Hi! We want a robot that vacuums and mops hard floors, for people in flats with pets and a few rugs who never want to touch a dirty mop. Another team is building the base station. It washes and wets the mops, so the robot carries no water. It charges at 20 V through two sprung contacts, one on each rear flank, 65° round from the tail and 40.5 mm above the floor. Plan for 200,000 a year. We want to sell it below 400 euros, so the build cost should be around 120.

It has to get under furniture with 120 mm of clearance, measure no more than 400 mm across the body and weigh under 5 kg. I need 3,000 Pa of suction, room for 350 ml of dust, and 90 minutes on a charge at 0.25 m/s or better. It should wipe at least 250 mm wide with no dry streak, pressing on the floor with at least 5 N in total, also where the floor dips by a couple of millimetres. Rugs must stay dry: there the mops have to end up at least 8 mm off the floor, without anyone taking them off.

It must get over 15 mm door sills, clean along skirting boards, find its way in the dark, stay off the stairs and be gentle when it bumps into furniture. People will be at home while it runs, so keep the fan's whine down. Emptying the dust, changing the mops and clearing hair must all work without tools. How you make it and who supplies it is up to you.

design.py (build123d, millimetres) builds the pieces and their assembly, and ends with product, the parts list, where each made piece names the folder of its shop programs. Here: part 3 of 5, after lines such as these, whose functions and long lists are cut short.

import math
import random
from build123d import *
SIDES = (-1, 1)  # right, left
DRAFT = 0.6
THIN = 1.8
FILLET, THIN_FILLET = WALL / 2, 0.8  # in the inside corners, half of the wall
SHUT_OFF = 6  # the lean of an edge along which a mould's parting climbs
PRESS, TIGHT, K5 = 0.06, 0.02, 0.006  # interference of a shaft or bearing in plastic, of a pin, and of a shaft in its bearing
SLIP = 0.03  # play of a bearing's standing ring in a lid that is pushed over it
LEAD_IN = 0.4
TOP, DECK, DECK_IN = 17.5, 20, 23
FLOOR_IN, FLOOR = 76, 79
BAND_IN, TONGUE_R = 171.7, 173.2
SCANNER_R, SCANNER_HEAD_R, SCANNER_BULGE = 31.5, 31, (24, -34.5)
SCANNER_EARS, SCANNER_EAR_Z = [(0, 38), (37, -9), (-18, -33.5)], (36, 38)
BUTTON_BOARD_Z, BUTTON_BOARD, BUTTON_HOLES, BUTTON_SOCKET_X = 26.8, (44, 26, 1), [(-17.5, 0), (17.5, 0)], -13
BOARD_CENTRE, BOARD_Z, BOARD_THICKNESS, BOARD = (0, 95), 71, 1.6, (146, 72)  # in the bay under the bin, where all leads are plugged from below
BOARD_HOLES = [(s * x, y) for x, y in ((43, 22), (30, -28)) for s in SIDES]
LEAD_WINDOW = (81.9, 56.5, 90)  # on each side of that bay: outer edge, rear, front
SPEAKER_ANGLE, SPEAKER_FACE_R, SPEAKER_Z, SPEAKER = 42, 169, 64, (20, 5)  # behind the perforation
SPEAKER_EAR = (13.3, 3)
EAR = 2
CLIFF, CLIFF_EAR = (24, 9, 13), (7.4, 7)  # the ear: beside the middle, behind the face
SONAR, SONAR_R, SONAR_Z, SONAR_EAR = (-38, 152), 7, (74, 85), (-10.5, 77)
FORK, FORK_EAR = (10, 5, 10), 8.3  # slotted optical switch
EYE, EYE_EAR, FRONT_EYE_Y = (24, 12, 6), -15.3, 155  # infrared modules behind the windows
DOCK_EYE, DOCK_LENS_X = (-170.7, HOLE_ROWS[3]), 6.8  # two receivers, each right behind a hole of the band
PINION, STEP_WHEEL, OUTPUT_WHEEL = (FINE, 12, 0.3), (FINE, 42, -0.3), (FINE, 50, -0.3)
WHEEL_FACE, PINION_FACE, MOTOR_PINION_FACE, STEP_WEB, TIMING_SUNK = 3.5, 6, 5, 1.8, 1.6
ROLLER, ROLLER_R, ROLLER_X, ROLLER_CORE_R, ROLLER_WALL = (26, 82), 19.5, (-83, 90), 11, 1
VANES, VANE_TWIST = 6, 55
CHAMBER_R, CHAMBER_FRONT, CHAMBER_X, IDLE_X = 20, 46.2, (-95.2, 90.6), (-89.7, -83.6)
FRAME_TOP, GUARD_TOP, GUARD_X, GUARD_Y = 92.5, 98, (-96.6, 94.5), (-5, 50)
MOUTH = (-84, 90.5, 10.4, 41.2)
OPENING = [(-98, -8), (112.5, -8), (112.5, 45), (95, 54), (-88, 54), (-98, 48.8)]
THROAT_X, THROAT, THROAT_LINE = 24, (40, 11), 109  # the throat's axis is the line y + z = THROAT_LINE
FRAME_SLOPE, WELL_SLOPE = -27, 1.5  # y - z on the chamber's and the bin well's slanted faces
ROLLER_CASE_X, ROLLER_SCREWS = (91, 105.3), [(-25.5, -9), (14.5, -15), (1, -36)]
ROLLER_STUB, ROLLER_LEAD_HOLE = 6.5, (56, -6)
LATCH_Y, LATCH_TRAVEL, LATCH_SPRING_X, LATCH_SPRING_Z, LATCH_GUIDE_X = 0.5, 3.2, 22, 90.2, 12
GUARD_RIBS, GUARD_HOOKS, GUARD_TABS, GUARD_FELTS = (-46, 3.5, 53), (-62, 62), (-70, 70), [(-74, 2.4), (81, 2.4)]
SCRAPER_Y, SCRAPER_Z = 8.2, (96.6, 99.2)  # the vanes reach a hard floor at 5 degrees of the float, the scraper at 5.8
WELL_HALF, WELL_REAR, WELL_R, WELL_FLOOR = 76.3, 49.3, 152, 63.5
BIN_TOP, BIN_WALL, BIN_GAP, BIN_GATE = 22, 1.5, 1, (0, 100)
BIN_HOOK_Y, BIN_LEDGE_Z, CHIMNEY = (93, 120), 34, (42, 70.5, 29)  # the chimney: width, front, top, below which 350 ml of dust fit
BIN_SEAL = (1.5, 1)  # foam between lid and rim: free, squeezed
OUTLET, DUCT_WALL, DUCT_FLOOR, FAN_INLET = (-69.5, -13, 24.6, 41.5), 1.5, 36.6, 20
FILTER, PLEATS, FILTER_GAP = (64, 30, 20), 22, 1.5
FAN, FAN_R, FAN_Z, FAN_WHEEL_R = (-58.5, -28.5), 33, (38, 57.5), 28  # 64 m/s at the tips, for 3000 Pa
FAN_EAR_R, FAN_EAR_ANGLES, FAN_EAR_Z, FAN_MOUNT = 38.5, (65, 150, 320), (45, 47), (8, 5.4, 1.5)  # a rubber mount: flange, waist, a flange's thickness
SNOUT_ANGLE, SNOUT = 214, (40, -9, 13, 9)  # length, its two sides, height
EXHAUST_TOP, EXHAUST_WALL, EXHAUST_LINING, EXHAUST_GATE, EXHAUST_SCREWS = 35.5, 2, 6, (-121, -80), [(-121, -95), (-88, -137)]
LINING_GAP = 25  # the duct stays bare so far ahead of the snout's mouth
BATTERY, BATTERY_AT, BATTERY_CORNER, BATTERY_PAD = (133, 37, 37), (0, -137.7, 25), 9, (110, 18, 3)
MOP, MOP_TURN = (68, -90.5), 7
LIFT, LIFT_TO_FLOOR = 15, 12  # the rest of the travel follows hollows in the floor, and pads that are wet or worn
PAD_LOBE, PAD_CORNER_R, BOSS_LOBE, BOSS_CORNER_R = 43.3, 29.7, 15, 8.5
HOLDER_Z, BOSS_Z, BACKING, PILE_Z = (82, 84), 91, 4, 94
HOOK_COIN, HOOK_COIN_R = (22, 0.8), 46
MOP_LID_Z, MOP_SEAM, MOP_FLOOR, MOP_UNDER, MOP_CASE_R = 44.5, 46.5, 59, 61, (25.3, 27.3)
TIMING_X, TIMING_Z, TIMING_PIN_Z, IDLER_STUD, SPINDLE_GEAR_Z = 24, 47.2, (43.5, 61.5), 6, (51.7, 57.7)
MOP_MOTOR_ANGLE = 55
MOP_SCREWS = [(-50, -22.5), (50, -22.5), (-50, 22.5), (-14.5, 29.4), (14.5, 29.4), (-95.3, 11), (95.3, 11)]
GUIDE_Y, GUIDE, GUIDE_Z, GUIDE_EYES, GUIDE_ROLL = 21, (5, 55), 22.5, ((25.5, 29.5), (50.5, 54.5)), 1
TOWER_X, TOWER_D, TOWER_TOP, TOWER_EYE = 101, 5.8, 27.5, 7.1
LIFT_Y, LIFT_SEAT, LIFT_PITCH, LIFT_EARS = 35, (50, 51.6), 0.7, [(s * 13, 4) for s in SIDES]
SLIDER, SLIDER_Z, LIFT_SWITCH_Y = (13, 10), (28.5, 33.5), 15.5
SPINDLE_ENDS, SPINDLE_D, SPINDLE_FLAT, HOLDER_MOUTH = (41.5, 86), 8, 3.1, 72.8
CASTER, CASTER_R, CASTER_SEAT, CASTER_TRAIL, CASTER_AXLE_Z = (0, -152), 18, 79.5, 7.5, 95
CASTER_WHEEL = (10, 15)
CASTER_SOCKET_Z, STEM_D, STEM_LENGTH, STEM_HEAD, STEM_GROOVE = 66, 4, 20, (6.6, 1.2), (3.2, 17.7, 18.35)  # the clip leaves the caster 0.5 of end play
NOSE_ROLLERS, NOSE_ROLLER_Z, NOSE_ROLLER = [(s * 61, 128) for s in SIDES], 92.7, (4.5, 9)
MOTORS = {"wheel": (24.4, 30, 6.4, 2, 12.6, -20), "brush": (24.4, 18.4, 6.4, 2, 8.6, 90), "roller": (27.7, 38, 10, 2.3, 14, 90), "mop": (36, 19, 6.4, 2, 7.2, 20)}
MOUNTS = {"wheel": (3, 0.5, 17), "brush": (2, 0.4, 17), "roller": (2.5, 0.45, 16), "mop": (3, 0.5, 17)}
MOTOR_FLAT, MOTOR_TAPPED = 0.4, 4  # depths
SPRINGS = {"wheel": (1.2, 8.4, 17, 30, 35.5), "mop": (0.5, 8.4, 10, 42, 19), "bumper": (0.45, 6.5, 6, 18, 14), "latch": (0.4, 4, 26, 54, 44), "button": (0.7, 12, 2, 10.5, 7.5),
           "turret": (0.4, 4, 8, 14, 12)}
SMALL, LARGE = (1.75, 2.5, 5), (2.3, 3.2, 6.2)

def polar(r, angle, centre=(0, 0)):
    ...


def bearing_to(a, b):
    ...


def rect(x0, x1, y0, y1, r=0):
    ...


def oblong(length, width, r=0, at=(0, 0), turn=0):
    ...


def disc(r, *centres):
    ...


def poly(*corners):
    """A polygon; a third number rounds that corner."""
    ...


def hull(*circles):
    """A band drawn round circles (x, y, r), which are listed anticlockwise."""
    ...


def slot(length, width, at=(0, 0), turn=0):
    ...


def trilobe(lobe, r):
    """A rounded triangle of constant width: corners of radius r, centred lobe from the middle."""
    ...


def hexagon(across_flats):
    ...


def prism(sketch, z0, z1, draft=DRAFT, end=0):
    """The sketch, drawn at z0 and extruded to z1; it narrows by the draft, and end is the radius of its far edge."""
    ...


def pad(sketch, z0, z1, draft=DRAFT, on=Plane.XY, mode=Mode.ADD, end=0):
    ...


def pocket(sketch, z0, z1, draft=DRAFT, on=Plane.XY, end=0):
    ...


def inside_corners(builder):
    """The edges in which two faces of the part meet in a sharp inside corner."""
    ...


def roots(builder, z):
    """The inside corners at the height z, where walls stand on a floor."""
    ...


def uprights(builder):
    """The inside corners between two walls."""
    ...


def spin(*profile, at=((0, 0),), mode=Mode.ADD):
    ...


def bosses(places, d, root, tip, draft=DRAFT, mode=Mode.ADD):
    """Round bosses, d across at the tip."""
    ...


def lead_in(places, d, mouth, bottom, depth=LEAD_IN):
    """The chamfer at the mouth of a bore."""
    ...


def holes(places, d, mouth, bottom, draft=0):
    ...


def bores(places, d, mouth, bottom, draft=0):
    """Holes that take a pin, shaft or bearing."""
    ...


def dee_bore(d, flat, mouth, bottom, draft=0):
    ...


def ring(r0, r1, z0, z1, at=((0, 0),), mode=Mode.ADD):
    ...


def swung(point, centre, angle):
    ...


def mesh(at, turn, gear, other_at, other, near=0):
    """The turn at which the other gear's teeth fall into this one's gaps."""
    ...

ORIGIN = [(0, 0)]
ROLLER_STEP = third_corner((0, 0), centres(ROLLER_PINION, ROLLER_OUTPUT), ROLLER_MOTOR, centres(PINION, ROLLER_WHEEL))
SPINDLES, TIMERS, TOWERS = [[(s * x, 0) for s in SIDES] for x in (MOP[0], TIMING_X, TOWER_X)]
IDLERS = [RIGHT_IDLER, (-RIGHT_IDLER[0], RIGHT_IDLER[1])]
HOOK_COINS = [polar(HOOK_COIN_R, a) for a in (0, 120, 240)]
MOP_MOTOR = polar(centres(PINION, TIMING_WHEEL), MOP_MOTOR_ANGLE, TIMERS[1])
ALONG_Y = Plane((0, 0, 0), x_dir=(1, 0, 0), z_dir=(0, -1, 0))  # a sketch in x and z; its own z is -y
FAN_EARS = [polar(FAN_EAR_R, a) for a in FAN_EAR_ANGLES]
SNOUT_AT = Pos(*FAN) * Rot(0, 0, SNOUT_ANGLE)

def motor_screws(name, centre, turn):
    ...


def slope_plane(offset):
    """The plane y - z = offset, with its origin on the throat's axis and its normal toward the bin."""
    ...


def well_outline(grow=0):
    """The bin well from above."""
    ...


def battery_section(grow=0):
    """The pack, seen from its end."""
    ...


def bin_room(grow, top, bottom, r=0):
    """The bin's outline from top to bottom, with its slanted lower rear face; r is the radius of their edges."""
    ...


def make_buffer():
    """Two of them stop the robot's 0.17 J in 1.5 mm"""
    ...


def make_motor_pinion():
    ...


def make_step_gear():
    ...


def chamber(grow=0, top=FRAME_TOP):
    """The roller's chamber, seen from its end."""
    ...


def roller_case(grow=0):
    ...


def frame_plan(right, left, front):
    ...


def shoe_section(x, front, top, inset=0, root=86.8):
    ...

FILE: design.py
def make_roller_cover():
    """The gearbox's lid, with the shoe that carries the guard's outline on to the left."""
    seam, start, end = ROLLER_CASE_X[1], GUARD_X[1] + 0.4, OPENING[1][0] - 1.4
    pins = [(0, 0), ROLLER_STEP]
    with BuildPart() as cover:
        loft([shoe_section(start, GUARD_Y[1] + 1.5, GUARD_TOP, -0.2), shoe_section(end, 43, GUARD_TOP - 0.4, root=88)])
        loft([Pos(0, -0.01) * shoe_section(start, GUARD_Y[1] + 1.5, GUARD_TOP, 1.3), Pos(0, -0.01) * shoe_section(seam, 46, GUARD_TOP, 1.45)], mode=Mode.SUBTRACT)
        pocket(rect(-29, 14, 0, 11.5), end, seam + THIN)
        pad(roller_case(), seam, seam + THIN, 0)
        bosses(pins, 6.5, seam + THIN, seam + 3.1)
        bores(pins, 3.15, seam, seam + 2.1)
        holes(ROLLER_SCREWS, SMALL[1], seam, seam + THIN)
        holes(ROLLER_SCREWS, 4.6, seam + THIN, seam + 1.2)
    return cover.part


def make_guard():
    (right, left), (rear, front), inside = GUARD_X, GUARD_Y, GUARD_TOP - 1.6
    tongues = [ROLLER[0] + 6 * s for s in SIDES]
    with BuildPart() as guard:
        pad(frame_plan(right, left, front), FRAME_TOP, 94.2, 0)
        with BuildPart():
            pad(poly((rear, 94.2), (front, 94.2), (front - 6, GUARD_TOP), (rear + 3.5, GUARD_TOP)), right, left, 0, on=Plane.YZ)
            pad(frame_plan(right, left + 6, front), 94.2, GUARD_TOP, 42, mode=Mode.INTERSECT)
        for x in GUARD_RIBS:
            pad(poly((front - 0.2, 94), (front - 0.2, 94.9), (front - 5.7, GUARD_TOP + 0.7), (MOUTH[3] - 1, GUARD_TOP + 0.7), (MOUTH[3] - 1, 97.5), (front - 6.5, 97.5)), x - 3.2, x + 3.2, 0, on=Plane.YZ)
        with BuildPart(mode=Mode.SUBTRACT) as hollow:
            pad(poly((rear + 1.6, FRAME_TOP), (front - 1.6, FRAME_TOP), (front - 1.6, 93.4, THIN_FILLET), (front - 6.4, inside, 2 * THIN_FILLET), (rear + 4.2, inside, THIN_FILLET), (rear + 1.6, 93.6, THIN_FILLET)), right, left, 0, on=Plane.YZ)
            pad(frame_plan(right + 1.2, left + 6, front - 0.6), FRAME_TOP, GUARD_TOP, 35, mode=Mode.INTERSECT)
            fillet(hollow.edges().filter_by(Axis.Y).group_by(Axis.Z)[-1].sort_by(Axis.X)[0], THIN_FILLET)
            pocket(Sketch([rect(right, MOUTH[0] + 3, y - 0.85, y + 0.85) for y in tongues]), inside, FRAME_TOP)  # ribs under the tongues
            fillet(hollow.edges().filter_by_position(Axis.Y, tongues[0] - 1, tongues[1] + 1).filter_by(lambda edge: edge.center().Z > FRAME_TOP + 0.1 and edge.center().X < MOUTH[0] and abs((edge % 0.5).Y) < 0.1), THIN_FILLET)
        pad(rect(MOUTH[0], MOUTH[1], SCRAPER_Y - 1.8, MOUTH[2]), inside, 95.2, 0)
        pocket(rect(*MOUTH), GUARD_TOP + 1, FRAME_TOP, 0)
        pocket(rect(MOUTH[0] + 1, MOUTH[1] - 1, SCRAPER_Y - 0.5, SCRAPER_Y + 0.5), GUARD_TOP, SCRAPER_Z[0], 0)
        for s in SIDES:
            with BuildPart():
                pad(poly((rear + 1, FRAME_TOP), (7, FRAME_TOP), (7, 97), (rear + 3.5, 97), (rear + 1, 94)), s * 21, s * 58, 0, on=Plane.YZ)
                pad(rect(s * 21.7, s * 57.5, rear - 1, 6.5), 97, FRAME_TOP, mode=Mode.INTERSECT)
            pocket(rect(s * 23.25, s * 56, rear - 1, 4.9), GUARD_TOP, 94, end=0.45)
            pocket(rect(s * (26.5 - LATCH_TRAVEL), s * 36.1, LATCH_Y - 3.9, LATCH_Y + 3.9), 94.5, FRAME_TOP, 0)
        for felt in GUARD_FELTS:
            pad(oblong(20, 10, 3, felt), inside, GUARD_TOP + 0.3, 15)
            pocket(oblong(15, 6.4, 1.5, felt), GUARD_TOP + 0.3, GUARD_TOP - 0.6, 0)
        pad(Sketch([rect(x - 1, x + 1, MOUTH[2], MOUTH[3]) for x in (MOUTH[0] - 1.2, MOUTH[1] + 1.2)]), GUARD_TOP - 0.1, GUARD_TOP + 0.7, 20)
        # Hooks, tabs that keep the hooks in, and the tongues that lock the roller's idle end
        pad(Sketch([oblong(10, 1.6, 0, (x, ROLLER[0] - CHAMBER_R + 0.6)) for x in GUARD_TABS]), inside, FRAME_TOP - 1.9)
        for x in GUARD_HOOKS:
            with BuildPart():
                pad(poly((front - 1.25, 94), (front, 94), (front, FRAME_TOP), (front + 0.1, 83.1), (front + 0.95, 83.1), (front + 0.95, 82.7), (front - 0.2, 81), (front - 1, 81)), x - 5, x + 5, 0, on=Plane.YZ)
                pad(oblong(9.8, 8, 0, (x, front)), 94, 81, SHUT_OFF / 2, mode=Mode.INTERSECT)
        pad(Sketch([rect(CHAMBER_X[0] + 0.4, IDLE_X[0], y - 0.75, y + 0.75) for y in tongues]), FRAME_TOP, 86)
    return guard.part


def make_latch():
    """Drawn on its side: x along the slide, y toward the floor."""
    body = poly((LATCH_SPRING_X, 88.1), (46, 88.1), (46, 90.6), (35.8, 90.6), (35.8, 94.3), (26.5, 94.3), (26.5, 92.3), (LATCH_SPRING_X, 92.3))
    thumb = poly((26.5, 94.15), (38.8, 94.15), (38.8, 96, 0.5), (34.5, 96.4), (34, 97.8, 0.4), (31, 97.8, 0.4), (30.5, 96.4), (26.5, 96, 0.5))
    with BuildPart() as latch:
        pad(body, -2.5, 2.5, 0)
        for s in SIDES:
            pad(thumb, 0, s * 3.7)
            pocket(rect(27.8, 34.4, 89.4, 92.9, 0.5), s * 2.5, s * 0.8, 0)
    return latch.part


def make_spring_cover():
    """Solvent-welded over the trough: it keeps spring and latches in while the guard is off"""
    with BuildPart() as cover:
        pad(rect(-20.5, 20.5, LATCH_Y - 3.6, LATCH_Y + 5, 1), FRAME_TOP, FRAME_TOP + 1.4, 1)
    return cover.part


def make_scraper():
    length, height = MOUTH[1] - MOUTH[0] - 2, SCRAPER_Z[1] - SCRAPER_Z[0]
    with BuildPart() as lip:
        pad(rect(-length / 2, length / 2, 0, height), 0, 1, 0)
        for x in (-42, -14, 14, 42):
            pocket(poly((x - 3, height - 0.5), (x + 3, height - 0.5), (x + 4, height + 0.4), (x - 4, height + 0.4)), 0, 1, 0)
    return lip.part


def make_glide_felt():
    with BuildPart() as felt:
        pad(oblong(14.4, 5.8, 1.5), 0, 1, 0)
    return felt.part


BELLOWS_LENGTH = (WELL_SLOPE - 3.5 - FRAME_SLOPE - THIN * math.sqrt(2)) / math.sqrt(2)
FOLDS = [(1.2, 0), (4.6, 5.2), (8, 0), (11.4, 5.2), (BELLOWS_LENGTH - 1.2, 0.2)]  # along the bellows, and how far it bulges there
THROAT_END = BELLOWS_LENGTH + 3.5 / math.sqrt(2)  # of the bin well's wall


def bellows_form(stations):
    return loft([Plane.YZ.offset(x) * oblong(THROAT[0] + 2 * g, THROAT[1] + 2 * g, 3 + g) for x, g in stations], ruled=True, mode=Mode.PRIVATE)


def bellows_bore():
    return bellows_form([(-4, -1.3), *[(x, g - 1.55) for x, g in FOLDS], (BELLOWS_LENGTH, -1.2), (THROAT_END + 2, -1.15)])


def make_bellows():
    """Joins the floating frame to the throat of the bin well, and a lip snaps into each. Its deep folds take 0.7 N/mm, so the frame sinks by its weight"""
    with BuildPart() as bellows:
        add(bellows_form([(-THIN - 0.05, -0.1), (0, -0.05)]))
        add(bellows_form([(-THIN - 0.85, 0), (-THIN - 0.05, 0.6)]))
        add(bellows_form([(BELLOWS_LENGTH, -0.1), (THROAT_END + 0.05, -0.1)]))
        add(bellows_form([(THROAT_END + 0.05, 0.6), (THROAT_END + 0.85, 0)]))
        add(bellows_form(FOLDS))
        for x in (0, BELLOWS_LENGTH - 1.2):
            pad(oblong(THROAT[0] + 4.4, THROAT[1] + 4.4, 5), x, x + 1.2, 0, on=Plane.YZ)
        add(bellows_bore(), mode=Mode.SUBTRACT)
    return bellows.part


def make_roller_tube():
    with BuildPart() as tube:
        ring(ROLLER_CORE_R - ROLLER_WALL, ROLLER_CORE_R, 0, ROLLER_X[1] - ROLLER_X[0])
    return tube.part


def make_roller_vanes():
    length = ROLLER_X[1] - ROLLER_X[0]
    vane = poly((ROLLER_CORE_R + 0.6, -1.2), (ROLLER_R, -0.5), (ROLLER_R, 0.5), (ROLLER_CORE_R + 0.6, 1.2))
    section = disc(ROLLER_CORE_R + 1.5) + [Rot(0, 0, 360 * k / VANES) * vane for k in range(VANES)]
    with BuildPart() as vanes:
        add(Solid.extrude_linear_with_rotation(section.face(), (0, 0, 0), (0, 0, length), VANE_TWIST))
        holes(ORIGIN, 2 * ROLLER_CORE_R, 0, length)
    return vanes.part


def roller_plug(seat, depth):
    """Glued into the tube's end at z = 0"""
    r = ROLLER_CORE_R - ROLLER_WALL - 0.06
    with BuildPart() as plug:
        spin((0, 0), (r, 0), (r, 3), (r - 0.1, 8), (r - 0.5, 9), (r - 1.6, 9), (r - 1.8, 2), (6.3, 2), (6.2, depth + THIN), (0, depth + THIN))
        pocket(seat, 0, depth, DRAFT if depth > 4 else 0)
    return plug.part


def make_drive_plug():
    with BuildPart() as plug:
        add(roller_plug(hexagon(ROLLER_STUB + 0.3), 5.5))
        lead_in(ORIGIN, ROLLER_STUB + 1.4, 0, 5.5, 1.1)
    return plug.part


def make_idle_plug():
    with BuildPart() as plug:
        add(roller_plug(disc(4.5 - PRESS / 2), 4))
        lead_in(ORIGIN, 9 - PRESS, 0, 4)
        holes(ORIGIN, 6.6, 4, 4.6)
    return plug.part


def make_idle_block():
    """Closes the chamber's right end and carries the roller's pin"""
    x0, x1 = IDLE_X
    with BuildPart() as block:
        pad(Pos(-ROLLER[0], -ROLLER[1]) * chamber(-0.1), x0, x1 - 0.6)
        pocket(Pos(-ROLLER[0], -ROLLER[1]) * chamber(-1.9, FRAME_TOP - THIN), x0, x1 - 2.4)
        bosses(ORIGIN, 8.5, x1 - 2.4, x0)
        bosses(ORIGIN, 5.6, x1 - 0.6, ROLLER_X[0])
        bores(ORIGIN, 4 - PRESS, ROLLER_X[0], x0 + 1)
    return block.part


# ---------------------------------------------------------------- bin and air

def bin_outlet():
    return ALONG_Y * prism(rect(OUTLET[0], OUTLET[1], OUTLET[2] + 1, OUTLET[3], 2), -WELL_REAR + 1, -WELL_REAR - 3.1, 1)[0]


def make_bin():
    rear, side, floor = WELL_REAR + BIN_GAP + BIN_WALL, WELL_HALF - BIN_GAP, WELL_FLOOR - BIN_WALL
    filter_front, middle, (width, front, top) = rear + FILTER_GAP + FILTER[1], (OUTLET[0] + OUTLET[1]) / 2, CHIMNEY
    in_wall = bin_room(-BIN_GAP - 0.7, BIN_TOP, WELL_FLOOR - 0.7, 2 * THIN_FILLET)
    with BuildPart() as tub:
        add(bin_room(-BIN_GAP, BIN_TOP, WELL_FLOOR, THIN_FILLET + BIN_WALL))
        add(bin_room(-BIN_GAP - BIN_WALL, BIN_TOP, floor), mode=Mode.SUBTRACT)
        # A pocket for the filter, a chimney that keeps the dust from falling back, and backs for the lid's catches
        with BuildPart():
            pad(rect(middle + FILTER[0] / 2, middle + FILTER[0] / 2 + 2.2, rear - 0.5, filter_front + 1.9), floor + 0.1, BIN_TOP + 2, 0.5)
            for s in SIDES:
                pad(Sketch([rect(s * (side - 4.8), s * (side + 2), y - 7.8, y + 7.8, 2) for y in BIN_HOOK_Y]), floor + 0.1, BIN_TOP)
            for x in (middle - 15, middle + 15):
                pad(rect(x - 0.8, x + 0.8, rear - 0.3, filter_front - 2), floor + 0.1, BIN_TOP + 2 + FILTER[2], 0.5)
            with BuildPart():
                pad(rect(THROAT_X - width / 2 - THIN, THROAT_X + width / 2 + THIN, rear - 5, front + THIN, 1 + THIN), floor + 0.1, top, 0.5)
                pocket(rect(THROAT_X - width / 2 - 0.2, THROAT_X + width / 2 + 0.2, rear - 8, front + 0.2, 1.2), top, floor + 0.1, 0.5)
            add(in_wall, mode=Mode.INTERSECT)
        fillet(uprights(tub), THIN_FILLET + 0.1)
        fillet(inside_corners(tub).filter_by(lambda edge: edge.bounding_box().max.Z > BIN_TOP + 3 + FILTER[2]), THIN_FILLET)
        with BuildPart():
            for s in SIDES:
                x = middle + s * (FILTER[0] / 2 + 1.1)
                pad(rect(x + s, x - s * 3.5, filter_front - 0.1, filter_front + 1.8), floor + 0.1, BIN_TOP + 2, 0.5)
            add(in_wall, mode=Mode.INTERSECT)
        # Ribs locate it in the well, and hold it against its gaskets
        with BuildPart():
            for s in SIDES:
                pad(oblong(1.6, 12, 0, (s * 40, WELL_R - 8)) + oblong(8, 1.6, 0, (s * WELL_HALF, 80)), BIN_TOP, 50)
            add(bin_room(-0.1, BIN_TOP, WELL_FLOOR), mode=Mode.INTERSECT)
            add(in_wall, mode=Mode.SUBTRACT)
        for s in SIDES:
            for y in BIN_HOOK_Y:
                pocket(rect(s * (side - 2.8), s * (side + 2), y - 5.8, y + 5.8, THIN_FILLET), WELL_FLOOR, BIN_LEDGE_Z)
                pocket(rect(s * (side - 1.7), s * (side + 2), y - 5.4, y + 5.4, 0.5), BIN_LEDGE_Z, BIN_TOP)
        pocket(well_outline(1), BIN_TOP, BIN_TOP + BIN_SEAL[1], 0)
        add(bin_outlet(), mode=Mode.SUBTRACT)
        pocket(oblong(*THROAT, 3), 0.5, 3, 2, on=slope_plane(WELL_SLOPE))
    return tub.part


def bin_notches(depth, length):
    """Where the lid's hooks pass the rim."""
    return [oblong(2 * depth, length, 0, (s * (WELL_HALF - BIN_GAP), y)) for s in SIDES for y in BIN_HOOK_Y]


def make_bin_lid():
    side, mouth, catch = WELL_HALF - BIN_GAP, -BIN_GAP - BIN_WALL - 0.2, BIN_LEDGE_Z + 0.02
    hook = [(1.3, BIN_TOP - 1), (0.05, BIN_TOP - 1), (0.2, catch + 2.2), (1.3, catch + 2.2), (2.3, catch + 0.4), (2.3, catch), (1.45, catch)]
    with BuildPart() as lid:
        pad(well_outline(-BIN_GAP), DECK + 0.2, BIN_TOP, 0)
        for x in (-22, 22):  # finger wells
            pad(oblong(23, 35, 10, (x, 108)), BIN_TOP, BIN_TOP + 9, 8, end=THIN_FILLET + BIN_WALL)
            pocket(oblong(20, 32, 8.5, (x, 108)), DECK + 0.2, BIN_TOP + 7.4, 8, end=THIN_FILLET)
        # Ribs against the suction
        pad(Sketch([rect(-0.75, 0.75, 56, 146), rect(49.25, 50.75, 56, 135), rect(-50.75, -49.25, 88, 135)]), BIN_TOP, BIN_TOP + 6)
        fillet(roots(lid, BIN_TOP), THIN_FILLET)
        pad(well_outline(mouth) - well_outline(mouth - 1.2) - bin_notches(6, 16.2), BIN_TOP, BIN_TOP + 1.9, 0)
        for s in SIDES:
            for y in BIN_HOOK_Y:
                with BuildPart():
                    pad(poly(*[(s * (side - u), z) for u, z in hook]), -y - 5, -y + 5, 0, on=ALONG_Y)
                    pad(oblong(9, 9.9, 0, (s * side, y)), BIN_TOP - 1, catch + 3, SHUT_OFF - 2, mode=Mode.INTERSECT)
                pocket(rect(s * (side - 3), s * (side - 1.29), y - 5.1, y + 5.1), DECK + 0.2, BIN_TOP, 0)
    return lid.part


def make_lid_gasket():
    return gasket(well_outline(-BIN_GAP) - bin_notches(2.6, 11.4), well_outline(-BIN_GAP - BIN_WALL - 0.15) - bin_notches(4.4, 15), BIN_SEAL[0])


def duct_form(inset):
    x0, x1, z0, z1 = OUTLET
    w = DUCT_WALL - inset
    stations = [(WELL_REAR + inset, 0, x1, z1), (WELL_REAR - 4, 0.05, x1 - 0.05, z1 - 0.05), (30, 0.2, -35, 38.5), (12, 0.4, -45, DUCT_FLOOR - DUCT_WALL + 0.3),
                (FAN[1] - 13.5 + inset, 0.9, -47, DUCT_FLOOR - DUCT_WALL - 0.2)]
    return loft([Plane.XY.offset(-y) * rect(x0 - w + lean, right + w, z0 - w + lean, floor + w, 1 + w) for y, lean, right, floor in stations], ruled=True, mode=Mode.PRIVATE)


def duct_port():
    return Solid.make_cylinder(FAN_INLET / 2, 40, Plane((FAN[0], DUCT_FLOOR - 2.2, -FAN[1]), z_dir=(0, 1, 0)))


def make_fan_duct():
    """Drawn with its mouth down: y toward the floor, z toward the tail."""
    with BuildPart() as duct:
        add(duct_form(0))
        add(duct_form(DUCT_WALL), mode=Mode.SUBTRACT)
        add(duct_port(), mode=Mode.SUBTRACT)
    return duct.part


def exhaust_outline(inset=0):
    """From the fan's snout, between the wheel and the mop gearbox, to the band's perforation."""
    length, outer, inner, _ = SNOUT
    along = lambda u, v: tuple((SNOUT_AT * Pos(u, v)).position)[:2]
    outer, inner = outer - 0.5 - EXHAUST_WALL, inner + 0.5 + EXHAUST_WALL
    with BuildSketch() as sketch:
        add(poly(along(length - 14, outer), (*along(80, outer), 12), (-134, -190), (-76, -190), (-76, -128, 8), (-108.7, -104, 8), (*along(71, inner), 8), along(length - 14, inner)))
        if inset:
            offset(amount=-inset, kind=Kind.INTERSECTION)
    return sketch.sketch


def exhaust_reach(inset=0):
    return disc(BAND_IN - 0.5 - inset) & SNOUT_AT * rect(SNOUT[0] - 5.5 + inset, 200, -200, 200)


def make_exhaust_duct():
    """A channel that the chassis' floor closes."""
    with BuildPart() as duct:
        pad(exhaust_outline(), FLOOR_IN, EXHAUST_TOP, end=THIN_FILLET + EXHAUST_WALL)
        pocket(exhaust_outline(EXHAUST_WALL), FLOOR_IN, EXHAUST_TOP + EXHAUST_WALL, end=THIN_FILLET)
        pad(exhaust_reach(), EXHAUST_TOP, FLOOR_IN, SHUT_OFF / 2, mode=Mode.INTERSECT)
        holes(EXHAUST_SCREWS, SMALL[1], EXHAUST_TOP, EXHAUST_TOP + EXHAUST_WALL)
    return duct.part


def make_exhaust_lining():
    """Open-cell foam that takes the fan's whine."""
    downstream = SNOUT_AT * rect(SNOUT[0] + LINING_GAP, 200, -200, 200)
    return gasket(exhaust_outline(EXHAUST_WALL + 0.5 + THIN_FILLET) & exhaust_reach(8) & downstream, disc(3.6, *EXHAUST_SCREWS), EXHAUST_LINING)


def make_battery_pad():
    with BuildPart() as foam:
        pad(oblong(*BATTERY_PAD[:2], 2), 0, BATTERY_PAD[2], 0)
    return foam.part


def gasket(outline, hole, thickness):
    with BuildPart() as foam:
        pad(outline - hole, 0, thickness, 0)
    return foam.part


def make_inlet_gasket():
    return gasket(oblong(THROAT[0] + 7, THROAT[1] + 5.4, 5), oblong(THROAT[0] + 1.6, THROAT[1] + 1.6, 3.6), 1.5)


def make_outlet_gasket():
    x0, x1, z0, z1 = OUTLET
    return gasket(rect(x0 - 2.5, x1 + 3, z0 - 2, z1 + 3, 2), rect(x0 + 0.6, x1 - 0.1, z0 + 1.1, z1 - 0.1, 2), 1.5)


def make_filter_gasket():
    x0, x1, z0, z1 = OUTLET
    return gasket(oblong(FILTER[0] - 1, FILTER[2], 1, ((x0 + x1) / 2, BIN_TOP + 2 + FILTER[2] / 2)), rect(x0, x1, z0 + 1.6, z1, 2), 2)


def make_fan_gasket():
    return gasket(disc(FAN_INLET / 2 + 3.5), disc(FAN_INLET / 2), 2)


# ---------------------------------------------------------------- mop module

def mop_outline(r):
    """Round the gears, with a bay for the motor's screws."""
    with BuildSketch() as sketch:
        add(hull(*[(x, y, r) for x, y in SPINDLES]) + disc(r - 13.3, MOP_MOTOR))
        fillet(sketch.vertices().filter_by_position(Axis.Y, r - 0.01, r + 0.01).filter_by_position(Axis.X, 0, MOP[0] - 1), MOP_CASE_R[1] + 1.5 - r)
    return sketch.sketch

def make_mop_case():
    """Once the pads are down the lift's slider leaves the lid's lug, and weight and springs press them on the floor with 6.6 N, which the tail's weight bears."""
    (inside, outside), (eye_top, eye_bottom), guide = MOP_CASE_R, GUIDE_EYES[1], [(0, GUIDE_Y)]
    with BuildPart() as case:
        pad(mop_outline(outside), MOP_SEAM, MOP_UNDER, end=THIN_FILLET + outside - inside)
        bosses(SPINDLES, 19.8, MOP_UNDER, 78)
        fillet(roots(case, MOP_UNDER), THIN_FILLET)
        bosses(MOP_SCREWS[3:], SMALL[2], MOP_SEAM, MOP_SEAM + 6.5)
        for x, y in TOWERS:
            pad(hull((x, y, 5.8), (x - math.copysign(10, x), y, 7)), MOP_SEAM, MOP_SEAM + 3)
        pocket(mop_outline(inside), MOP_SEAM, MOP_FLOOR, end=THIN_FILLET)
        bosses(MOP_SCREWS[:3], SMALL[2] + 0.8, MOP_FLOOR, MOP_SEAM)
        holes(MOP_SCREWS[:3], SMALL[0], MOP_SEAM, MOP_FLOOR)
        holes(MOP_SCREWS[3:], SMALL[0], MOP_SEAM, MOP_SEAM + 5.3)
        bores(TOWERS, TOWER_EYE, MOP_SEAM + 3, MOP_SEAM)
        # The guide's lower eye, over a recess for the post's seat
        bosses(guide, 11.8, MOP_FLOOR, eye_top + 1.5)
        bosses(guide, 9, eye_top + 1.5, eye_top)
        holes(guide, 8.8, MOP_UNDER, eye_bottom, DRAFT)
        bores(guide, GUIDE[0] + 0.2, eye_bottom, eye_top)
        # Seats for the bearings 688 and the seals
        bores(SPINDLES, 16 - PRESS, MOP_FLOOR, MOP_FLOOR + 5)
        holes(SPINDLES, 13, MOP_FLOOR, 78)
        holes(SPINDLES, 16 - PRESS, 78, MOP_FLOOR + 6, DRAFT)
        lead_in(SPINDLES, 16.1, 78, MOP_FLOOR)
        # Blind seats for the timing gears' pins, and studs for the idlers
        bosses(TIMERS, 9, MOP_FLOOR, TIMING_Z + 11.2)
        bosses(TIMERS, 9, MOP_UNDER, TIMING_PIN_Z[1] + 1)
        bores(TIMERS, 5 - PRESS, TIMING_Z + 11.2, TIMING_PIN_Z[1])
        foot, tip, r = SPINDLE_GEAR_Z[1] + 0.4, SPINDLE_GEAR_Z[0] - 0.5, IDLER_STUD / 2
        spin((0, MOP_FLOOR), (r + 2, MOP_FLOOR), (r + 1.9, foot), (r + 0.03, foot), (r - 0.03, tip + LEAD_IN), (r - LEAD_IN, tip), (0, tip), at=IDLERS)
        holes(IDLERS, 2.4, MOP_UNDER, tip + 2, DRAFT)
    return case.part


def make_mop_lid():
    (eye_top, eye_bottom), guide, pin_top = GUIDE_EYES[0], (0, GUIDE_Y), TIMING_PIN_Z[0] - 0.1
    with BuildPart() as lid:
        pad(mop_outline(MOP_CASE_R[1]) + disc(2.8, *MOP_SCREWS[3:]), MOP_LID_Z, MOP_SEAM, 0)
        pad(rect(-60, 60, -0.8, 0.8) + [rect(-0.8, 0.8, -26, GUIDE_Y - 5), rect(-80, -6, GUIDE_Y - 4, GUIDE_Y - 2.4), rect(-44, 44, -20.8, -19.2)], MOP_LID_Z, MOP_LID_Z - 4)
        # The tower with the guide's upper eye, and its lug, which the lift's slider pushes up
        pad(rect(-7.2, 7.2, GUIDE_Y - 6.2, LIFT_Y + 5.8, 2.8), MOP_LID_Z + 0.5, eye_top, SHUT_OFF / 2)
        pocket(rect(-7.6, 7.6, GUIDE_Y + 5.1, LIFT_Y + 10), MOP_SEAM, SLIDER_Z[0])
        pocket(slot(9, 6.8, guide), MOP_SEAM, eye_bottom)
        pocket(slot(GUIDE[0] + 0.25 + 2 * GUIDE_ROLL, GUIDE[0] + 0.25, guide), eye_bottom, eye_top)
        pocket(slot(GUIDE[0] + 1 + 2 * GUIDE_ROLL, GUIDE[0] + 1, guide), eye_bottom, eye_bottom - 0.6, 35)
        bores([(0, LIFT_Y)], 5.4, SLIDER_Z[0], eye_top)
        # Seats for the bearings 686, the pins and the motor
        bosses(SPINDLES, 16.6, MOP_LID_Z, SPINDLE_ENDS[0] - 2, 2)
        bores(SPINDLES, 13 + SLIP, MOP_SEAM, SPINDLE_ENDS[0])
        holes(SPINDLES, 10, SPINDLE_ENDS[0], SPINDLE_ENDS[0] - 0.5)
        bosses(TIMERS, 8, MOP_LID_Z, pin_top - 1.6, 2)
        bosses(TIMERS, 9, MOP_SEAM, TIMING_Z - 0.2)
        bores(TIMERS, 5.1, TIMING_Z - 0.2, pin_top)
        bores([MOP_MOTOR], 6.5, MOP_LID_Z, MOP_SEAM)
        holes(motor_screws("mop", MOP_MOTOR, MOP_MOTOR_ANGLE + 90), 3.2, MOP_LID_Z, MOP_SEAM)
        holes(MOP_SCREWS, SMALL[1], MOP_LID_Z, MOP_SEAM)
    return lid.part


def make_lift_bracket():
    """Carries the lift's motor, keeps its slider from turning, and holds its switches in two grooves. The screw's axis is the origin."""
    (top, under), half, y = LIFT_SEAT, SLIDER[0] / 2 + 0.2, LIFT_SWITCH_Y
    with BuildPart() as bracket:
        pad(rect(-half - 2.8, half + 2.8, -6, y + 3.4, 1) + hull(*[(*ear, 2.8) for ear in LIFT_EARS]), top, under, 0)
        for s in SIDES:
            pad(rect(s * (half - 0.05), s * (half + 2.2), -5, 5), top, SLIDER_Z[0] + 0.5, 0.5)
            pad(rect(s * 5.8, s * (half + 2.7), y - 1.8, y + 3), top, 33, 0.5)
        pocket(rect(-7.75, 7.75, y - 0.25, y + 1.45), 33, top, 0.5)
        bores(ORIGIN, 4.6, under, top)
        holes([(s * 4.5, 0) for s in SIDES], 1.8, top, under)
        holes(LIFT_EARS, SMALL[1], top, under)
    return bracket.part


def make_lift_slider():
    """Holds the lift's nut; its flag runs through the switches."""
    (width, depth), (top, under) = SLIDER, SLIDER_Z
    with BuildPart() as slider:
        pad(oblong(width, depth, 1), under, top)
        pad(rect(-0.8, 0.8, depth / 2 - 0.5, LIFT_SWITCH_Y - 5), under, top + 2)
        pocket(hexagon(7 - PRESS), under, under - 3.2, 0)
        lead_in(ORIGIN, 7.7, under, top, 0.8)
        holes(ORIGIN, 4.6, top, under)
    return slider.part


def make_mop_holder():
    z0, z1 = HOLDER_Z
    mouth, end = HOLDER_MOUTH, SPINDLE_ENDS[1]
    with BuildPart() as holder:
        pad(trilobe(PAD_LOBE, PAD_CORNER_R - 2.5), z0, z1, 0)
        pad(trilobe(BOSS_LOBE, BOSS_CORNER_R), z1, BOSS_Z)
        fillet(holder.edges().group_by(Axis.Z)[-1], 1)
        pad(trilobe(PAD_LOBE, PAD_CORNER_R - 6), z0, z1 - 3.4, 45)  # its back clears the caster's mound
        pocket(trilobe(BOSS_LOBE, BOSS_CORNER_R - 2.4), z0 - 2, BOSS_Z - 2.4)
        holes(HOOK_COINS, HOOK_COIN[0] + 0.6, z1, z1 - HOOK_COIN[1])
        ring(16.6, 17.2, BOSS_Z - 0.4, BOSS_Z, mode=Mode.SUBTRACT)
        bosses(ORIGIN, 12.6, BOSS_Z - 2.4, mouth)
        dee_bore(SPINDLE_D + 0.35, SPINDLE_FLAT + 0.18, mouth, end, 0.5)
        holes(ORIGIN, 6.05, end, end + 3)
    return holder.part


def make_pad_backing():
    with BuildPart() as backing:
        pad(trilobe(PAD_LOBE, PAD_CORNER_R - 2) - trilobe(BOSS_LOBE, BOSS_CORNER_R), 0, BACKING, 0)
    return backing.part


def make_pad_pile():
    base, pitch, rows, fringe = PILE_Z - HOLDER_Z[1] - BACKING - 1, (4.9, 4.3), 35, 170
    field = (trilobe(PAD_LOBE, PAD_CORNER_R - 4.2) - trilobe(BOSS_LOBE, BOSS_CORNER_R + 3)).face()
    rim = trilobe(PAD_LOBE, PAD_CORNER_R).wire().positions([k / fringe for k in range(fringe)])
    shapes = [loft([Rot(0, 0, 30) * hexagon(4.1), Vertex(lean, 0, high)], mode=Mode.PRIVATE).solid() for lean, high in ((0.3, 0.95), (0.8, 0.9), (0.5, 1))]
    grid = [swung((pitch[0] * (i + 0.25 + j % 2 / 2), pitch[1] * j), (0, 0), rows) for i in range(-16, 17) for j in range(-18, 19)]
    any_of = random.Random(0).choice
    with BuildPart() as pile:
        pad(poly(*[polar(p.length - (1.9, 0, 1.9, 0.7)[k % 4], bearing_to((0, 0), (p.X, p.Y))) for k, p in enumerate(rim)]) - trilobe(BOSS_LOBE, BOSS_CORNER_R + 0.4), 0, base, 0)
        add([Pos(x, y, base) * Rot(0, 0, rows) * any_of(shapes) for x, y in grid if field.is_inside((x, y, 0))])
    return pile.part


# ---------------------------------------------------------------- caster and nose rollers

def fork_cone(inset):
    foot, top = CASTER_SEAT + 3, CASTER_AXLE_Z + 3.5 - inset
    return loft([Plane.XY.offset(z) * disc(r - inset, (0, y)) for z, r, y in ((CASTER_SEAT + 0.3, CASTER_R + 0.05, 0), (foot, CASTER_R, 0), (top, 12.2, 5.3))], ruled=True, mode=Mode.PRIVATE)


def axle_core():
    return Solid.make_cylinder((3 - PRESS) / 2, 40, Plane((-20, CASTER_TRAIL, CASTER_AXLE_Z), z_dir=(1, 0, 0)))


def make_caster_fork():
    r, width = CASTER_WHEEL
    floor, top = CASTER_AXLE_Z - r - 0.5, CASTER_AXLE_Z + 3.5
    mouth = lambda g: poly((-width / 2 - 0.5 - g, CASTER_TRAIL - r - 1.2 - g, 5 + g), (width / 2 + 0.5 + g, CASTER_TRAIL - r - 1.2 - g, 5 + g), (width / 2 + 0.5 + g, 25), (-width / 2 - 0.5 - g, 25))
    with BuildPart() as fork:
        add(fork_cone(0))
        with BuildPart(mode=Mode.SUBTRACT):
            add(fork_cone(1.7))
            pad(mouth(1.7), top, floor - 3, mode=Mode.SUBTRACT)
            pocket(rect(-15, 15, CASTER_TRAIL - 3.2, CASTER_TRAIL + 3.2), top, CASTER_AXLE_Z - 3.5)
        pocket(mouth(0), top, floor)
        pocket(rect(-10, 10, CASTER_TRAIL - 1.7, CASTER_TRAIL + 1.7), top, CASTER_AXLE_Z)
        add(axle_core(), mode=Mode.SUBTRACT)
        bosses(ORIGIN, 8.6, floor - 3, CASTER_SEAT)
        holes(ORIGIN, 7, floor + 6, floor - 1.3, DRAFT)
        bores(ORIGIN, STEM_D - PRESS, floor - 1.3, CASTER_SEAT)
    return fork.part


def make_caster_stem():
    (head, high), (groove, g0, g1), r = STEM_HEAD, STEM_GROOVE, STEM_D / 2
    with BuildPart() as stem:
        spin((0, high), (head / 2, high, 0.3), (head / 2, 0), (r, 0), (r, -g0), (groove / 2, -g0), (groove / 2, -g1), (r, -g1), (r, LEAD_IN - STEM_LENGTH), (r - LEAD_IN, -STEM_LENGTH), (0, -STEM_LENGTH))
    return stem.part


def barrel(r, width, bore, crown):
    """A roller whose tread falls away to both sides by the crown."""
    with BuildPart() as wheel:
        with BuildSketch(Plane.XZ):
            with BuildLine():
                ThreePointArc((r - crown, -width / 2), (r, 0), (r - crown, width / 2))
                Polyline((r - crown, width / 2), (bore / 2, width / 2), (bore / 2, -width / 2), (r - crown, -width / 2))
            make_face()
        revolve(axis=Axis.Z)
    return wheel.part


def make_caster_wheel():
    r, width = CASTER_WHEEL
    with BuildPart() as wheel:
        add(barrel(r, width, 3.2, 1.8))
        for s in SIDES:
            spin((3.5, s * width / 2), (r - 3.3, s * width / 2), (r - 3.45, s), (3.65, s), mode=Mode.SUBTRACT)
    return wheel.part


def make_nose_roller():
    return barrel(*NOSE_ROLLER, 2.2, 0.5)


# ---------------------------------------------------------------- boards

def make_main_board():
    with BuildPart() as board:
        pad(oblong(*BOARD), 0, BOARD_THICKNESS, 0)
        holes(BOARD_HOLES, SMALL[1], 0, BOARD_THICKNESS)
    return board.part


def make_button_board():
    length, width, thickness = BUTTON_BOARD
    with BuildPart() as board:
        pad(oblong(length, width), 0, thickness, 0)
        holes(BUTTON_HOLES, SMALL[1], 0, thickness)
    return board.part


# ---------------------------------------------------------------- springs and bought parts

def spring(name):
    wire, outer, _, _, fitted = SPRINGS[name]
    with BuildPart() as coil:
        ring(outer / 2 - wire, outer / 2, 0, fitted)
    return coil.part


def make_wheel_spring():
    return spring("wheel")


def make_mop_spring():
    return spring("mop")


def make_bumper_spring():
    return spring("bumper")


def make_latch_spring():
    return spring("latch")


def make_button_spring():
    return spring("button")


def make_turret_spring():
    return spring("turret")


HEADS = {1.6: (3.2, 1.3), 2: (4, 1.6), 2.2: (4.2, 1.83), 2.5: (5, 2.1), 2.9: (5.5, 2.41), 3: (5.6, 2.4)}  # pan heads: diameter, height


def screw(d, length, pointed=False):
    (head, high), r = HEADS[d], d / 2
    tip = [(0.2 * r, -length), (r, 0.8 * d - length)] if pointed else [(0.76 * r, -length), (r, 0.12 * d - length)]
    with BuildPart() as part:
        spin((0, -length), *tip, (r, 0), (head / 2, 0), (head / 2, 0.5 * high), (0.32 * head, high), (0, high))
        pocket(oblong(0.56 * head, 0.14 * head) + oblong(0.14 * head, 0.56 * head), high, 0.45 * high, 0)
    return part.part


def pin(d, length):
    r, c = d / 2, d / 10
    with BuildPart() as part:
        spin((0, 0), (r - c, 0), (r, c), (r, length - c), (r - c, length), (0, length))
    return part.part


def bush(bore, outside, width):
    with BuildPart() as part:
        ring(bore / 2, outside / 2, 0, width)
    return part.part


def bearing(bore, shoulder, outside, width):
    """Inner and outer ring."""
    return bush(bore, shoulder, width), bush(shoulder + 0.2, outside, width)


def magnet(d, height):
    with BuildPart() as part:
        Cylinder(d / 2, height, align=(Align.CENTER, Align.CENTER, Align.MIN))
        chamfer(part.edges().filter_by(GeomType.CIRCLE), 0.15)
    return part.part


def make_lift_nut():
    with BuildPart() as nut:
        pad(hexagon(7) - disc(2), 0, 3.2, 0)
        spin((0, 0), (3.5, 0), (4.25, 0.43), (4.25, 2.77), (3.5, 3.2), (0, 3.2), mode=Mode.INTERSECT)
    return nut.part


def make_hook_coin():
    with BuildPart() as coin:
        pad(disc(HOOK_COIN[0] / 2), 0, HOOK_COIN[1], 0)
    return coin.part


def make_stem_clip():
    with BuildPart() as clip:
        pad(disc(3.5) - disc(1.6) - rect(0, 4, -1.35, 1.35), 0, 0.6, 0)
    return clip.part


def motor(name):
    """Can and rotor. The mounting face is z = 0, with its screws on x."""
    d, length, boss, shaft_d, tip, plug = MOTORS[name]
    r = shaft_d / 2
    with BuildPart() as can:
        spin((r + 0.03, 1.5), (boss / 2, 1.5), (boss / 2, 0), (d / 2, 0, 1), (d / 2, -length, 0.6), (0, -length), (0, -8), (r + 0.03, -8))
        pad(oblong(3, 7, 0, polar(d / 2 - 0.5, plug), plug), 1 - length, 5 - length, 0)
        holes(motor_screws(name, (0, 0), 0), MOUNTS[name][0], 0, -MOTOR_TAPPED)
    with BuildPart() as rotor:
        spin((0, -8), (r, -8), (r, tip - 0.2), (r - 0.2, tip), (0, tip))
        pocket(rect(r - MOTOR_FLAT, 2, -2, 2), tip, tip - MOTOR_PINION_FACE, 0)
    return can.part, rotor.part


def motor_plug(name, place, out=0):
    """Where the lead leaves a motor that stands at that place, or so far out from there."""
    d, length, *_, plug = MOTORS[name]
    return tuple((place * Pos(*polar(d / 2 + 1 + out, plug), 3 - length)).position)


def motor_threads(name):
    d, pitch, spacing = MOUNTS[name]
    return [{"male": False, "d": d, "pitch": pitch, "from": [s * spacing / 2, 0, 0], "to": [s * spacing / 2, 0, -MOTOR_TAPPED]} for s in SIDES]


LIFT_SCREW, LIFT_TAPPED = (2, 25), 3.2  # the output's thread, from the gearmotor's face; the depth of its mounting holes


def lift_motor():
    """An N20 gearmotor and its output, an M4 screw."""
    with BuildPart() as body:
        pad(oblong(12, 10, 0.5), 0, -9, 0)
        pad(disc(6) & oblong(12, 10), -9, -24, 0)
        holes(ORIGIN, 3.06, 0, -5)
        holes([(s * 4.5, 0) for s in SIDES], 1.6, 0, -LIFT_TAPPED)
    with BuildPart() as output:
        spin((0, -5), (1.5, -5), (1.5, LIFT_SCREW[0] - 0.5), (2, LIFT_SCREW[0]), (2, LIFT_SCREW[1] - 0.4), (1.6, LIFT_SCREW[1]), (0, LIFT_SCREW[1]))
    return body.part, output.part


SCANNER_Z = (3.5, 23.5, 43)


def scanner():
    """A triangulating laser scanner: the base with its motor's bulge, and the head with laser and lens."""
    top, neck, bottom = SCANNER_Z
    with BuildPart() as base:
        pad(disc(SCANNER_R), neck, bottom, 0)
        pad(hull((*SCANNER_BULGE, 12), (0, 0, 20)), 29.5, bottom, 0)
        pad(Sketch([hull((x, y, 3.2), (0.7 * x, 0.7 * y, 4)) for x, y in SCANNER_EARS]), *SCANNER_EAR_Z, 0)
        holes(SCANNER_EARS, SMALL[1], *SCANNER_EAR_Z)
        holes(ORIGIN, 20.1, neck, neck + 10)
    with BuildPart() as head:
        spin((0, top), (SCANNER_HEAD_R, top, 2), (SCANNER_HEAD_R, neck - 0.5), (10, neck - 0.5), (10, neck + 10), (0, neck + 10))
        for x, r in ((-11, 2.5), (9, 3.5)):
            pocket(disc(r, (x, 13.2)), -SCANNER_HEAD_R, -24, 0, on=ALONG_Y)
    return base.part, head.part


FAN_PLUG = polar(FAN_R + 1.5, 122)


def fan():
    """A brushless blower: it draws in through its face and blows out through its snout. Its ears are forks for rubber mounts."""
    (z0, z1), (length, outer, inner, height), waist = FAN_Z, SNOUT, FAN_MOUNT[1]
    snout = lambda wall: Rot(0, 0, SNOUT_ANGLE) * rect(0, length, outer + wall, inner - wall)
    with BuildPart() as case:
        pad(disc(FAN_R), z0, z1, 0)
        pad(disc(13), z1, z1 + 15, 0)
        pad(snout(0), z0, z0 + height, 0)
        pad(oblong(4, 8, 0, FAN_PLUG, bearing_to((0, 0), FAN_PLUG)), z0 + 3, z0 + 9, 0)
        for ear, angle in zip(FAN_EARS, FAN_EAR_ANGLES):
            pad(Rot(0, 0, angle) * (rect(FAN_R - 2, FAN_EAR_R + 3.5, -5, 5, 1) - rect(FAN_EAR_R, FAN_EAR_R + 4, -waist / 2, waist / 2)) - disc(waist / 2, ear), *FAN_EAR_Z, 0)
        pocket(disc(FAN_R - 1.5) + snout(1.2), z0 + 1.2, z0 + height - 1.2, 0)
        holes(ORIGIN, FAN_INLET, z0, z0 + 2)
        holes(ORIGIN, 3.06, z0 + 7, z1 + 8)
    with BuildPart() as impeller:
        spin((0, z0 + 4), (3, z0 + 4), (5, z0 + 6.4), (FAN_WHEEL_R, z0 + 6.4), (FAN_WHEEL_R, z0 + 7.4), (1.5, z0 + 7.4), (1.5, z1 + 8), (0, z1 + 8))
        pad(Sketch([oblong(20, 0.9, 0, polar(18.8, 40 * k), 40 * k + 35) for k in range(9)]), z0 + 6.4, z0 + 1.8, 0)
    return case.part, impeller.part


def make_fan_mount():
    (flange, waist, thickness), (z0, z1) = FAN_MOUNT, FAN_EAR_Z
    with BuildPart() as grommet:
        ring(LARGE[1] / 2, flange / 2, z0 - thickness, z1 + thickness)
        ring(waist / 2, flange / 2, z0, z1, mode=Mode.SUBTRACT)
    return grommet.part


BATTERY_SOCKET = (-BATTERY[0] / 2 - 8, BATTERY_AT[1], 31)


def make_battery():
    """Two by two cells, two long; the lead unplugs at its right end."""
    x, y, z = BATTERY_SOCKET
    with BuildPart() as pack:
        pad(battery_section(), -BATTERY[0] / 2, BATTERY[0] / 2, 0, on=Plane.YZ)
        pad(rect(x, x + 9, y - 6, y + 6), z - 4, z + 4, 0)
    return pack.part


def make_filter():
    length, depth, height = FILTER
    with BuildPart() as element:
        pad(oblong(length, depth, 1.5), 0, height, 0)
        pleats = [2.5 * (k - (PLEATS - 1) / 2) for k in range(PLEATS)]
        pocket(Sketch([poly((x - 1, depth / 2), (x, 1.5 - depth / 2), (x + 1, depth / 2)) for x in pleats]), 2, height - 2, 0)
    return element.part


def make_speaker():
    r, depth = SPEAKER[0] / 2, SPEAKER[1]
    with BuildPart() as speaker:
        spin((0, 1.5), (3.5, 1.5), (r - 1.5, 0), (r, 0), (r, 3), (6, 3.5), (6, depth), (0, depth))
        x, z = SPEAKER_EAR
        pad(rect(r - 1, x + 2.5, z - 2.5, z + 2.5) - disc(SMALL[1] / 2, (x, z)), -EAR / 2, EAR / 2, 0, on=ALONG_Y)
    return speaker.part


def optical_module(length, width, height, lens_x=5):
    """Two infrared lenses in the face z = 0."""
    with BuildPart() as module:
        pad(oblong(length, width, 1.5), 0, -height, 0)
        pocket(Sketch([oblong(length / 2 - 3, width - 3, 1, (s * (length / 4 - 0.3), 0)) for s in SIDES]), 0, -1, 0)
        spin((0, -1), (2.2, -1), (1.4, -0.2), (0, -0.2), at=[(s * lens_x, 0) for s in SIDES])
    return module.part


def screw_ear(place, root):
    return hull((*place, 2.5), (*root, 2.45)) - disc(SMALL[1] / 2, place)


def make_cliff_sensor():
    (beside, behind), height = CLIFF_EAR, CLIFF[2]
    with BuildPart() as sensor:
        add(optical_module(*CLIFF))
        pad(screw_ear((0, beside), (0, 2)), -behind, EAR - behind, 0)
        pad(oblong(5.8, 4.2), -height, -height - 2, 0)
    return sensor.part


def eye(lens_x):
    """Drawn with y away from the floor; the ear is at one end, the socket at the other."""
    length, height, depth = EYE
    with BuildPart() as sensor:
        add(optical_module(*EYE, lens_x))
        pad(screw_ear((EYE_EAR, -3.5), (3 - length / 2, -3.5)), -height / 2, EAR - height / 2, 0, on=ALONG_Y)
        pad(rect(length / 2 - 1, length / 2 + 2, -3, 3), -depth, -1.8, 0)
    return sensor.part


def make_distance_sensor():
    return eye(5)


def make_dock_sensor():
    return eye(DOCK_LENS_X)


def make_sonar():
    (z0, z1), (y, seat) = SONAR_Z, SONAR_EAR
    with BuildPart() as sonar:
        spin((0, z0), (SONAR_R - 0.1, z0), (SONAR_R - 0.1, z1, 0.6), (SONAR_R - 1.8, z1), (SONAR_R - 2, z1 - 1), (0, z1 - 1))
        pad(screw_ear((0, y), (0, 0)), seat, seat + EAR, 0)
    return sonar.part


def fork():
    width, thickness, height = FORK
    with BuildPart() as body:
        pad(oblong(width, thickness, 1), 0, height, 0)
        pocket(oblong(4, thickness), height, height - 6, 0)
    return body.part


def make_fork_switch():
    with BuildPart() as switch:
        add(fork())
        pad(screw_ear((FORK_EAR, 0), (0, 0)), 0, EAR, 0)
    return switch.part


def make_lift_switch():
    """Two slotted switches on one small board, a stroke apart."""
    y, middle = LIFT_SWITCH_Y, SLIDER_Z[1] - 1.5
    with BuildPart() as switch:
        pad(rect(-7.5, 7.5, y, y + 1.2), DECK_IN + 0.1, LIFT_SEAT[0], 0)
        add([Pos(0, y, middle + z) * ALONG_Y.location * fork() for z in (0, LIFT)])
    return switch.part


# ---------------------------------------------------------------- wiring

# The main board's sockets: x, y, series and pins. Each lead has its own, and is plugged straight down; only the battery's goes in from the side.
# The scanner's is the only one on 5 V, and no other plug fits it
COLUMNS = {(-66, "GH"): {"button": 4, "lift switch": 4, "right rear cliff": 3, "wall": 3, "right front cliff": 3, "right drop": 3},
           (66, "GH"): {"scanner": 5, "beacon": 4, "speaker": 2, "turret": 3, "left rear cliff": 3, "left front cliff": 3, "left drop": 3}}
SOCKETS = {name: (x, 20 - 7.5 * k, series, count) for (x, series), column in COLUMNS.items() for k, (name, count) in enumerate(reversed(column.items()))}
SOCKETS.update({"battery": (-52, -29, "VH", 3), "fan": (-53, -14, "XH", 4), "dock minus": (-53, -6, "XH", 2), "lift": (-53, 2, "PH", 2), "right wheel": (-53, 10, "PH", 5), "right brush": (-53, 18, "PH", 2),
                "dock plus": (53, -30, "XH", 2), "mop": (53, -14, "PH", 5), "roller": (53, -6, "XH", 2), "left wheel": (53, 10, "PH", 5), "left brush": (53, 18, "PH", 2),
                "right bumper": (-45, 31, "GH", 3), "carpet": (-32, 31, "GH", 3), "nose cliff": (30, 31, "GH", 3), "obstacle": (39.5, 31, "GH", 3), "left bumper": (49, 31, "GH", 3)})
SOCKET_HEIGHT, SOCKET_PITCH = {"GH": 4.2, "PH": 6, "XH": 7, "VH": 4}, {"GH": 1.25, "PH": 2, "XH": 2.5, "VH": 3.96}
LEAD_TOP, SIDE_PLUG_DEPTH = 86.5, 7


def socket(name):
    """The last corner of a lead, with the distance between its supply pins: the outer ones of a GH or VH socket, the first two of the others."""
    x, y, series, count = SOCKETS[name]
    row = SOCKET_PITCH[series] * (count - 1)
    span = row if series in ("GH", "VH") else SOCKET_PITCH[series]
    x += SIDE_PLUG_DEPTH if series == "VH" else (span - row) / 2
    return x + BOARD_CENTRE[0], y + BOARD_CENTRE[1], BOARD_Z + BOARD_THICKNESS + SOCKET_HEIGHT[series], "frame", span


def plugged(name):
    """The end of a lead, which drops into its socket."""
    return [(*socket(name)[:2], LEAD_TOP), socket(name)]


def lead(d, *corners, cores=("red", "black")):
    """Cores side by side, along straight runs with rounded corners, from a part to its socket; signal cores run with them, simplified

    A corner is (x, y, z) on the frame or (x, y, z, body), and slack where the body is None. At the last one the cores spread to their pins.
    """
    points, bodies = [Vector(*c[:3]) for c in corners], [c[3] if len(c) > 3 else "frame" for c in corners]
    lengths, ways = zip(*[((b - a).length, (b - a).normalized()) for a, b in zip(points, points[1:])])
    sides = [Vector(1, 0, 0) if abs(ways[-1].Z) > 0.9 else ways[-1].cross(Vector(0, 0, 1))]
    for way, after in reversed(list(zip(ways, ways[1:]))):
        sides.insert(0, sides[0] - (way + after) * (sides[0].dot(way) / (1 + way.dot(after))))
    through = [(bodies[0], points[0], 0)]
    for k in range(1, len(ways)):
        reach = min(12, lengths[k - 1] * (1 if k == 1 else 0.5), lengths[k] * (1 if k == len(ways) - 1 else 0.5))
        through += [(bodies[k], points[k] - ways[k - 1] * reach, k - 1), (bodies[k], points[k] + ways[k] * reach, k)]
    through.append((bodies[-1], points[-1], len(ways) - 1))
    fixed = [point for point in through if point[0]]
    spaced = fixed[:1] + [this for last, this in zip(fixed, fixed[1:-1]) if min((this[1] - other[1]).length for other in (last, fixed[-1])) > 0.5] + fixed[-1:]
    gaps = [corners[-1][4] if run == len(ways) - 1 else d for _, _, run in spaced]
    return [{"d": d, "finish": f"{colour} plastic",
             "through": [[body, rounded(place + sides[run] * gap * (n - (len(cores) - 1) / 2)), rounded(ways[run])] for (body, place, run), gap in zip(spaced, gaps)]}
            for n, colour in enumerate(cores)]


def lane(name, k):
    """The last run of a lead from inside the body: down the k-th lane beside the bin well, through the window, and over the board."""
    side, y = math.copysign(1, SOCKETS[name][0]), LEAD_WINDOW[1] + 7 + 2 * k
    x = side * LEAD_WINDOW[0]
    return [(x, y, 30 - 0.45 * k), (x, y, 67), (side * 75.4, y, 75), (side * 75.4, y, LEAD_TOP), *plugged(name)]


def trunk(name, k):
    """The way of a lead from the tail, under the deck to its lane."""
    side = math.copysign(1, SOCKETS[name][0])
    return [(side * (82 + 1.5 * (k % 4)), -44, 30 - 0.45 * k), (side * (82 + 1.5 * (k % 4)), 40, 30 - 0.45 * k), *lane(name, k)]


def rounded(vector):
    return [round(v, 3) for v in vector]


# ---------------------------------------------------------------- the robot

X, Y, Z = [1, 0, 0], [0, 1, 0], [0, 0, 1]
BACK_X, BACK_Y, BACK_Z = [-1, 0, 0], [0, -1, 0], [0, 0, -1]
FLIP = Rot(180, 0, 0)
HANDS = ("right", "left")


def at(place, z=0, turn=0):
    return Pos(place[0], place[1], z) * Rot(0, 0, turn)


def train(turn, *stages):
    """The turns of a gear train's axles; a stage is (place, gear, next place, next gear)."""
    turns = [turn]
    for here, gear, there, other in stages:
        turns.append(mesh(here, turns[-1], gear, there, other, near=180 / other[1]))
    return turns


def reduction(turn, second, first, rotor):
    """Wheels and side brushes have the same three stages."""
    return train(turn, ((0, 0), OUTPUT_WHEEL, second, PINION), (second, STEP_WHEEL, first, PINION), (first, STEP_WHEEL, rotor, PINION))


def copies(name, *numbers):
    return [f"{name}-{n}" for n in numbers]


def first(name, count):
    return copies(name, *range(1, count + 1))


def share(name, count, side):
    """The copies that go to one side, where each side has so many."""
    return copies(name, *range(side * count + 1, (side + 1) * count + 1))


def put(names, way, travel, **more):
    return {"put": [names] if isinstance(names, str) else names, "from": way, "travel": travel, **more}


def start(name):
    return {"put": [name]}


def hinge(name, on, place, axis, **more):
    return {"name": name, "type": "hinge", "on": on, "moves": name, "at": rounded(place), "axis": axis, **more}


def slide(name, on, place, axis, travel):
    return {"name": name, "type": "slide", "on": on, "moves": name, "at": rounded(place), "axis": axis, "range": [0, travel]}


def geared(follows, drive, gear, driver_gear, copy, driver):
    return {"follows": follows, "drive": drive, "ratio": -driver_gear[1] / gear[1], "between": [copy, driver]}


def made(folder, material, finish, **more):
    return {"folder": folder, "material": material, "finish": finish, **more}


def unit(name, finish, grams, **more):
    return {"bought": name, "finish": finish, "grams": grams, **more}


if __name__ == "__main__":
    small_screw, small_long_screw, large_screw, m3_screw = screw(2.2, 6.5, True), screw(2.2, 9.5, True), screw(2.9, 9.5, True), screw(3, 5)
    fan_screw, m2_screw, lift_motor_screw, roller_motor_screw, hub_screw = screw(2.9, 13, True), screw(2, 4), screw(1.6, 4), screw(2.5, 5), screw(3, 8)
    washer, hook_coin, fan_mount, buffer = bush(4.3, 9, 0.8), make_hook_coin(), make_fan_mount(), make_buffer()
    (inner_684, outer_684), (inner_686, outer_686), (inner_688, outer_688) = bearing(4, 5.6, 9, 4), bearing(6, 8.2, 13, 5), bearing(8, 10.6, 16, 5)
    (wheel_can, wheel_rotor), (brush_can, brush_rotor), (roller_can, roller_rotor), (mop_can, mop_rotor) = [motor(name) for name in MOTORS]
    (lift_body, lift_screw), (scanner_base, scanner_head), (fan_case, impeller) = lift_motor(), scanner(), fan()
    pinion, step_gear, long_pin, short_pin, lid_magnet = make_motor_pinion(), make_step_gear(), pin(2, 22), pin(2, 14), magnet(6, 2)
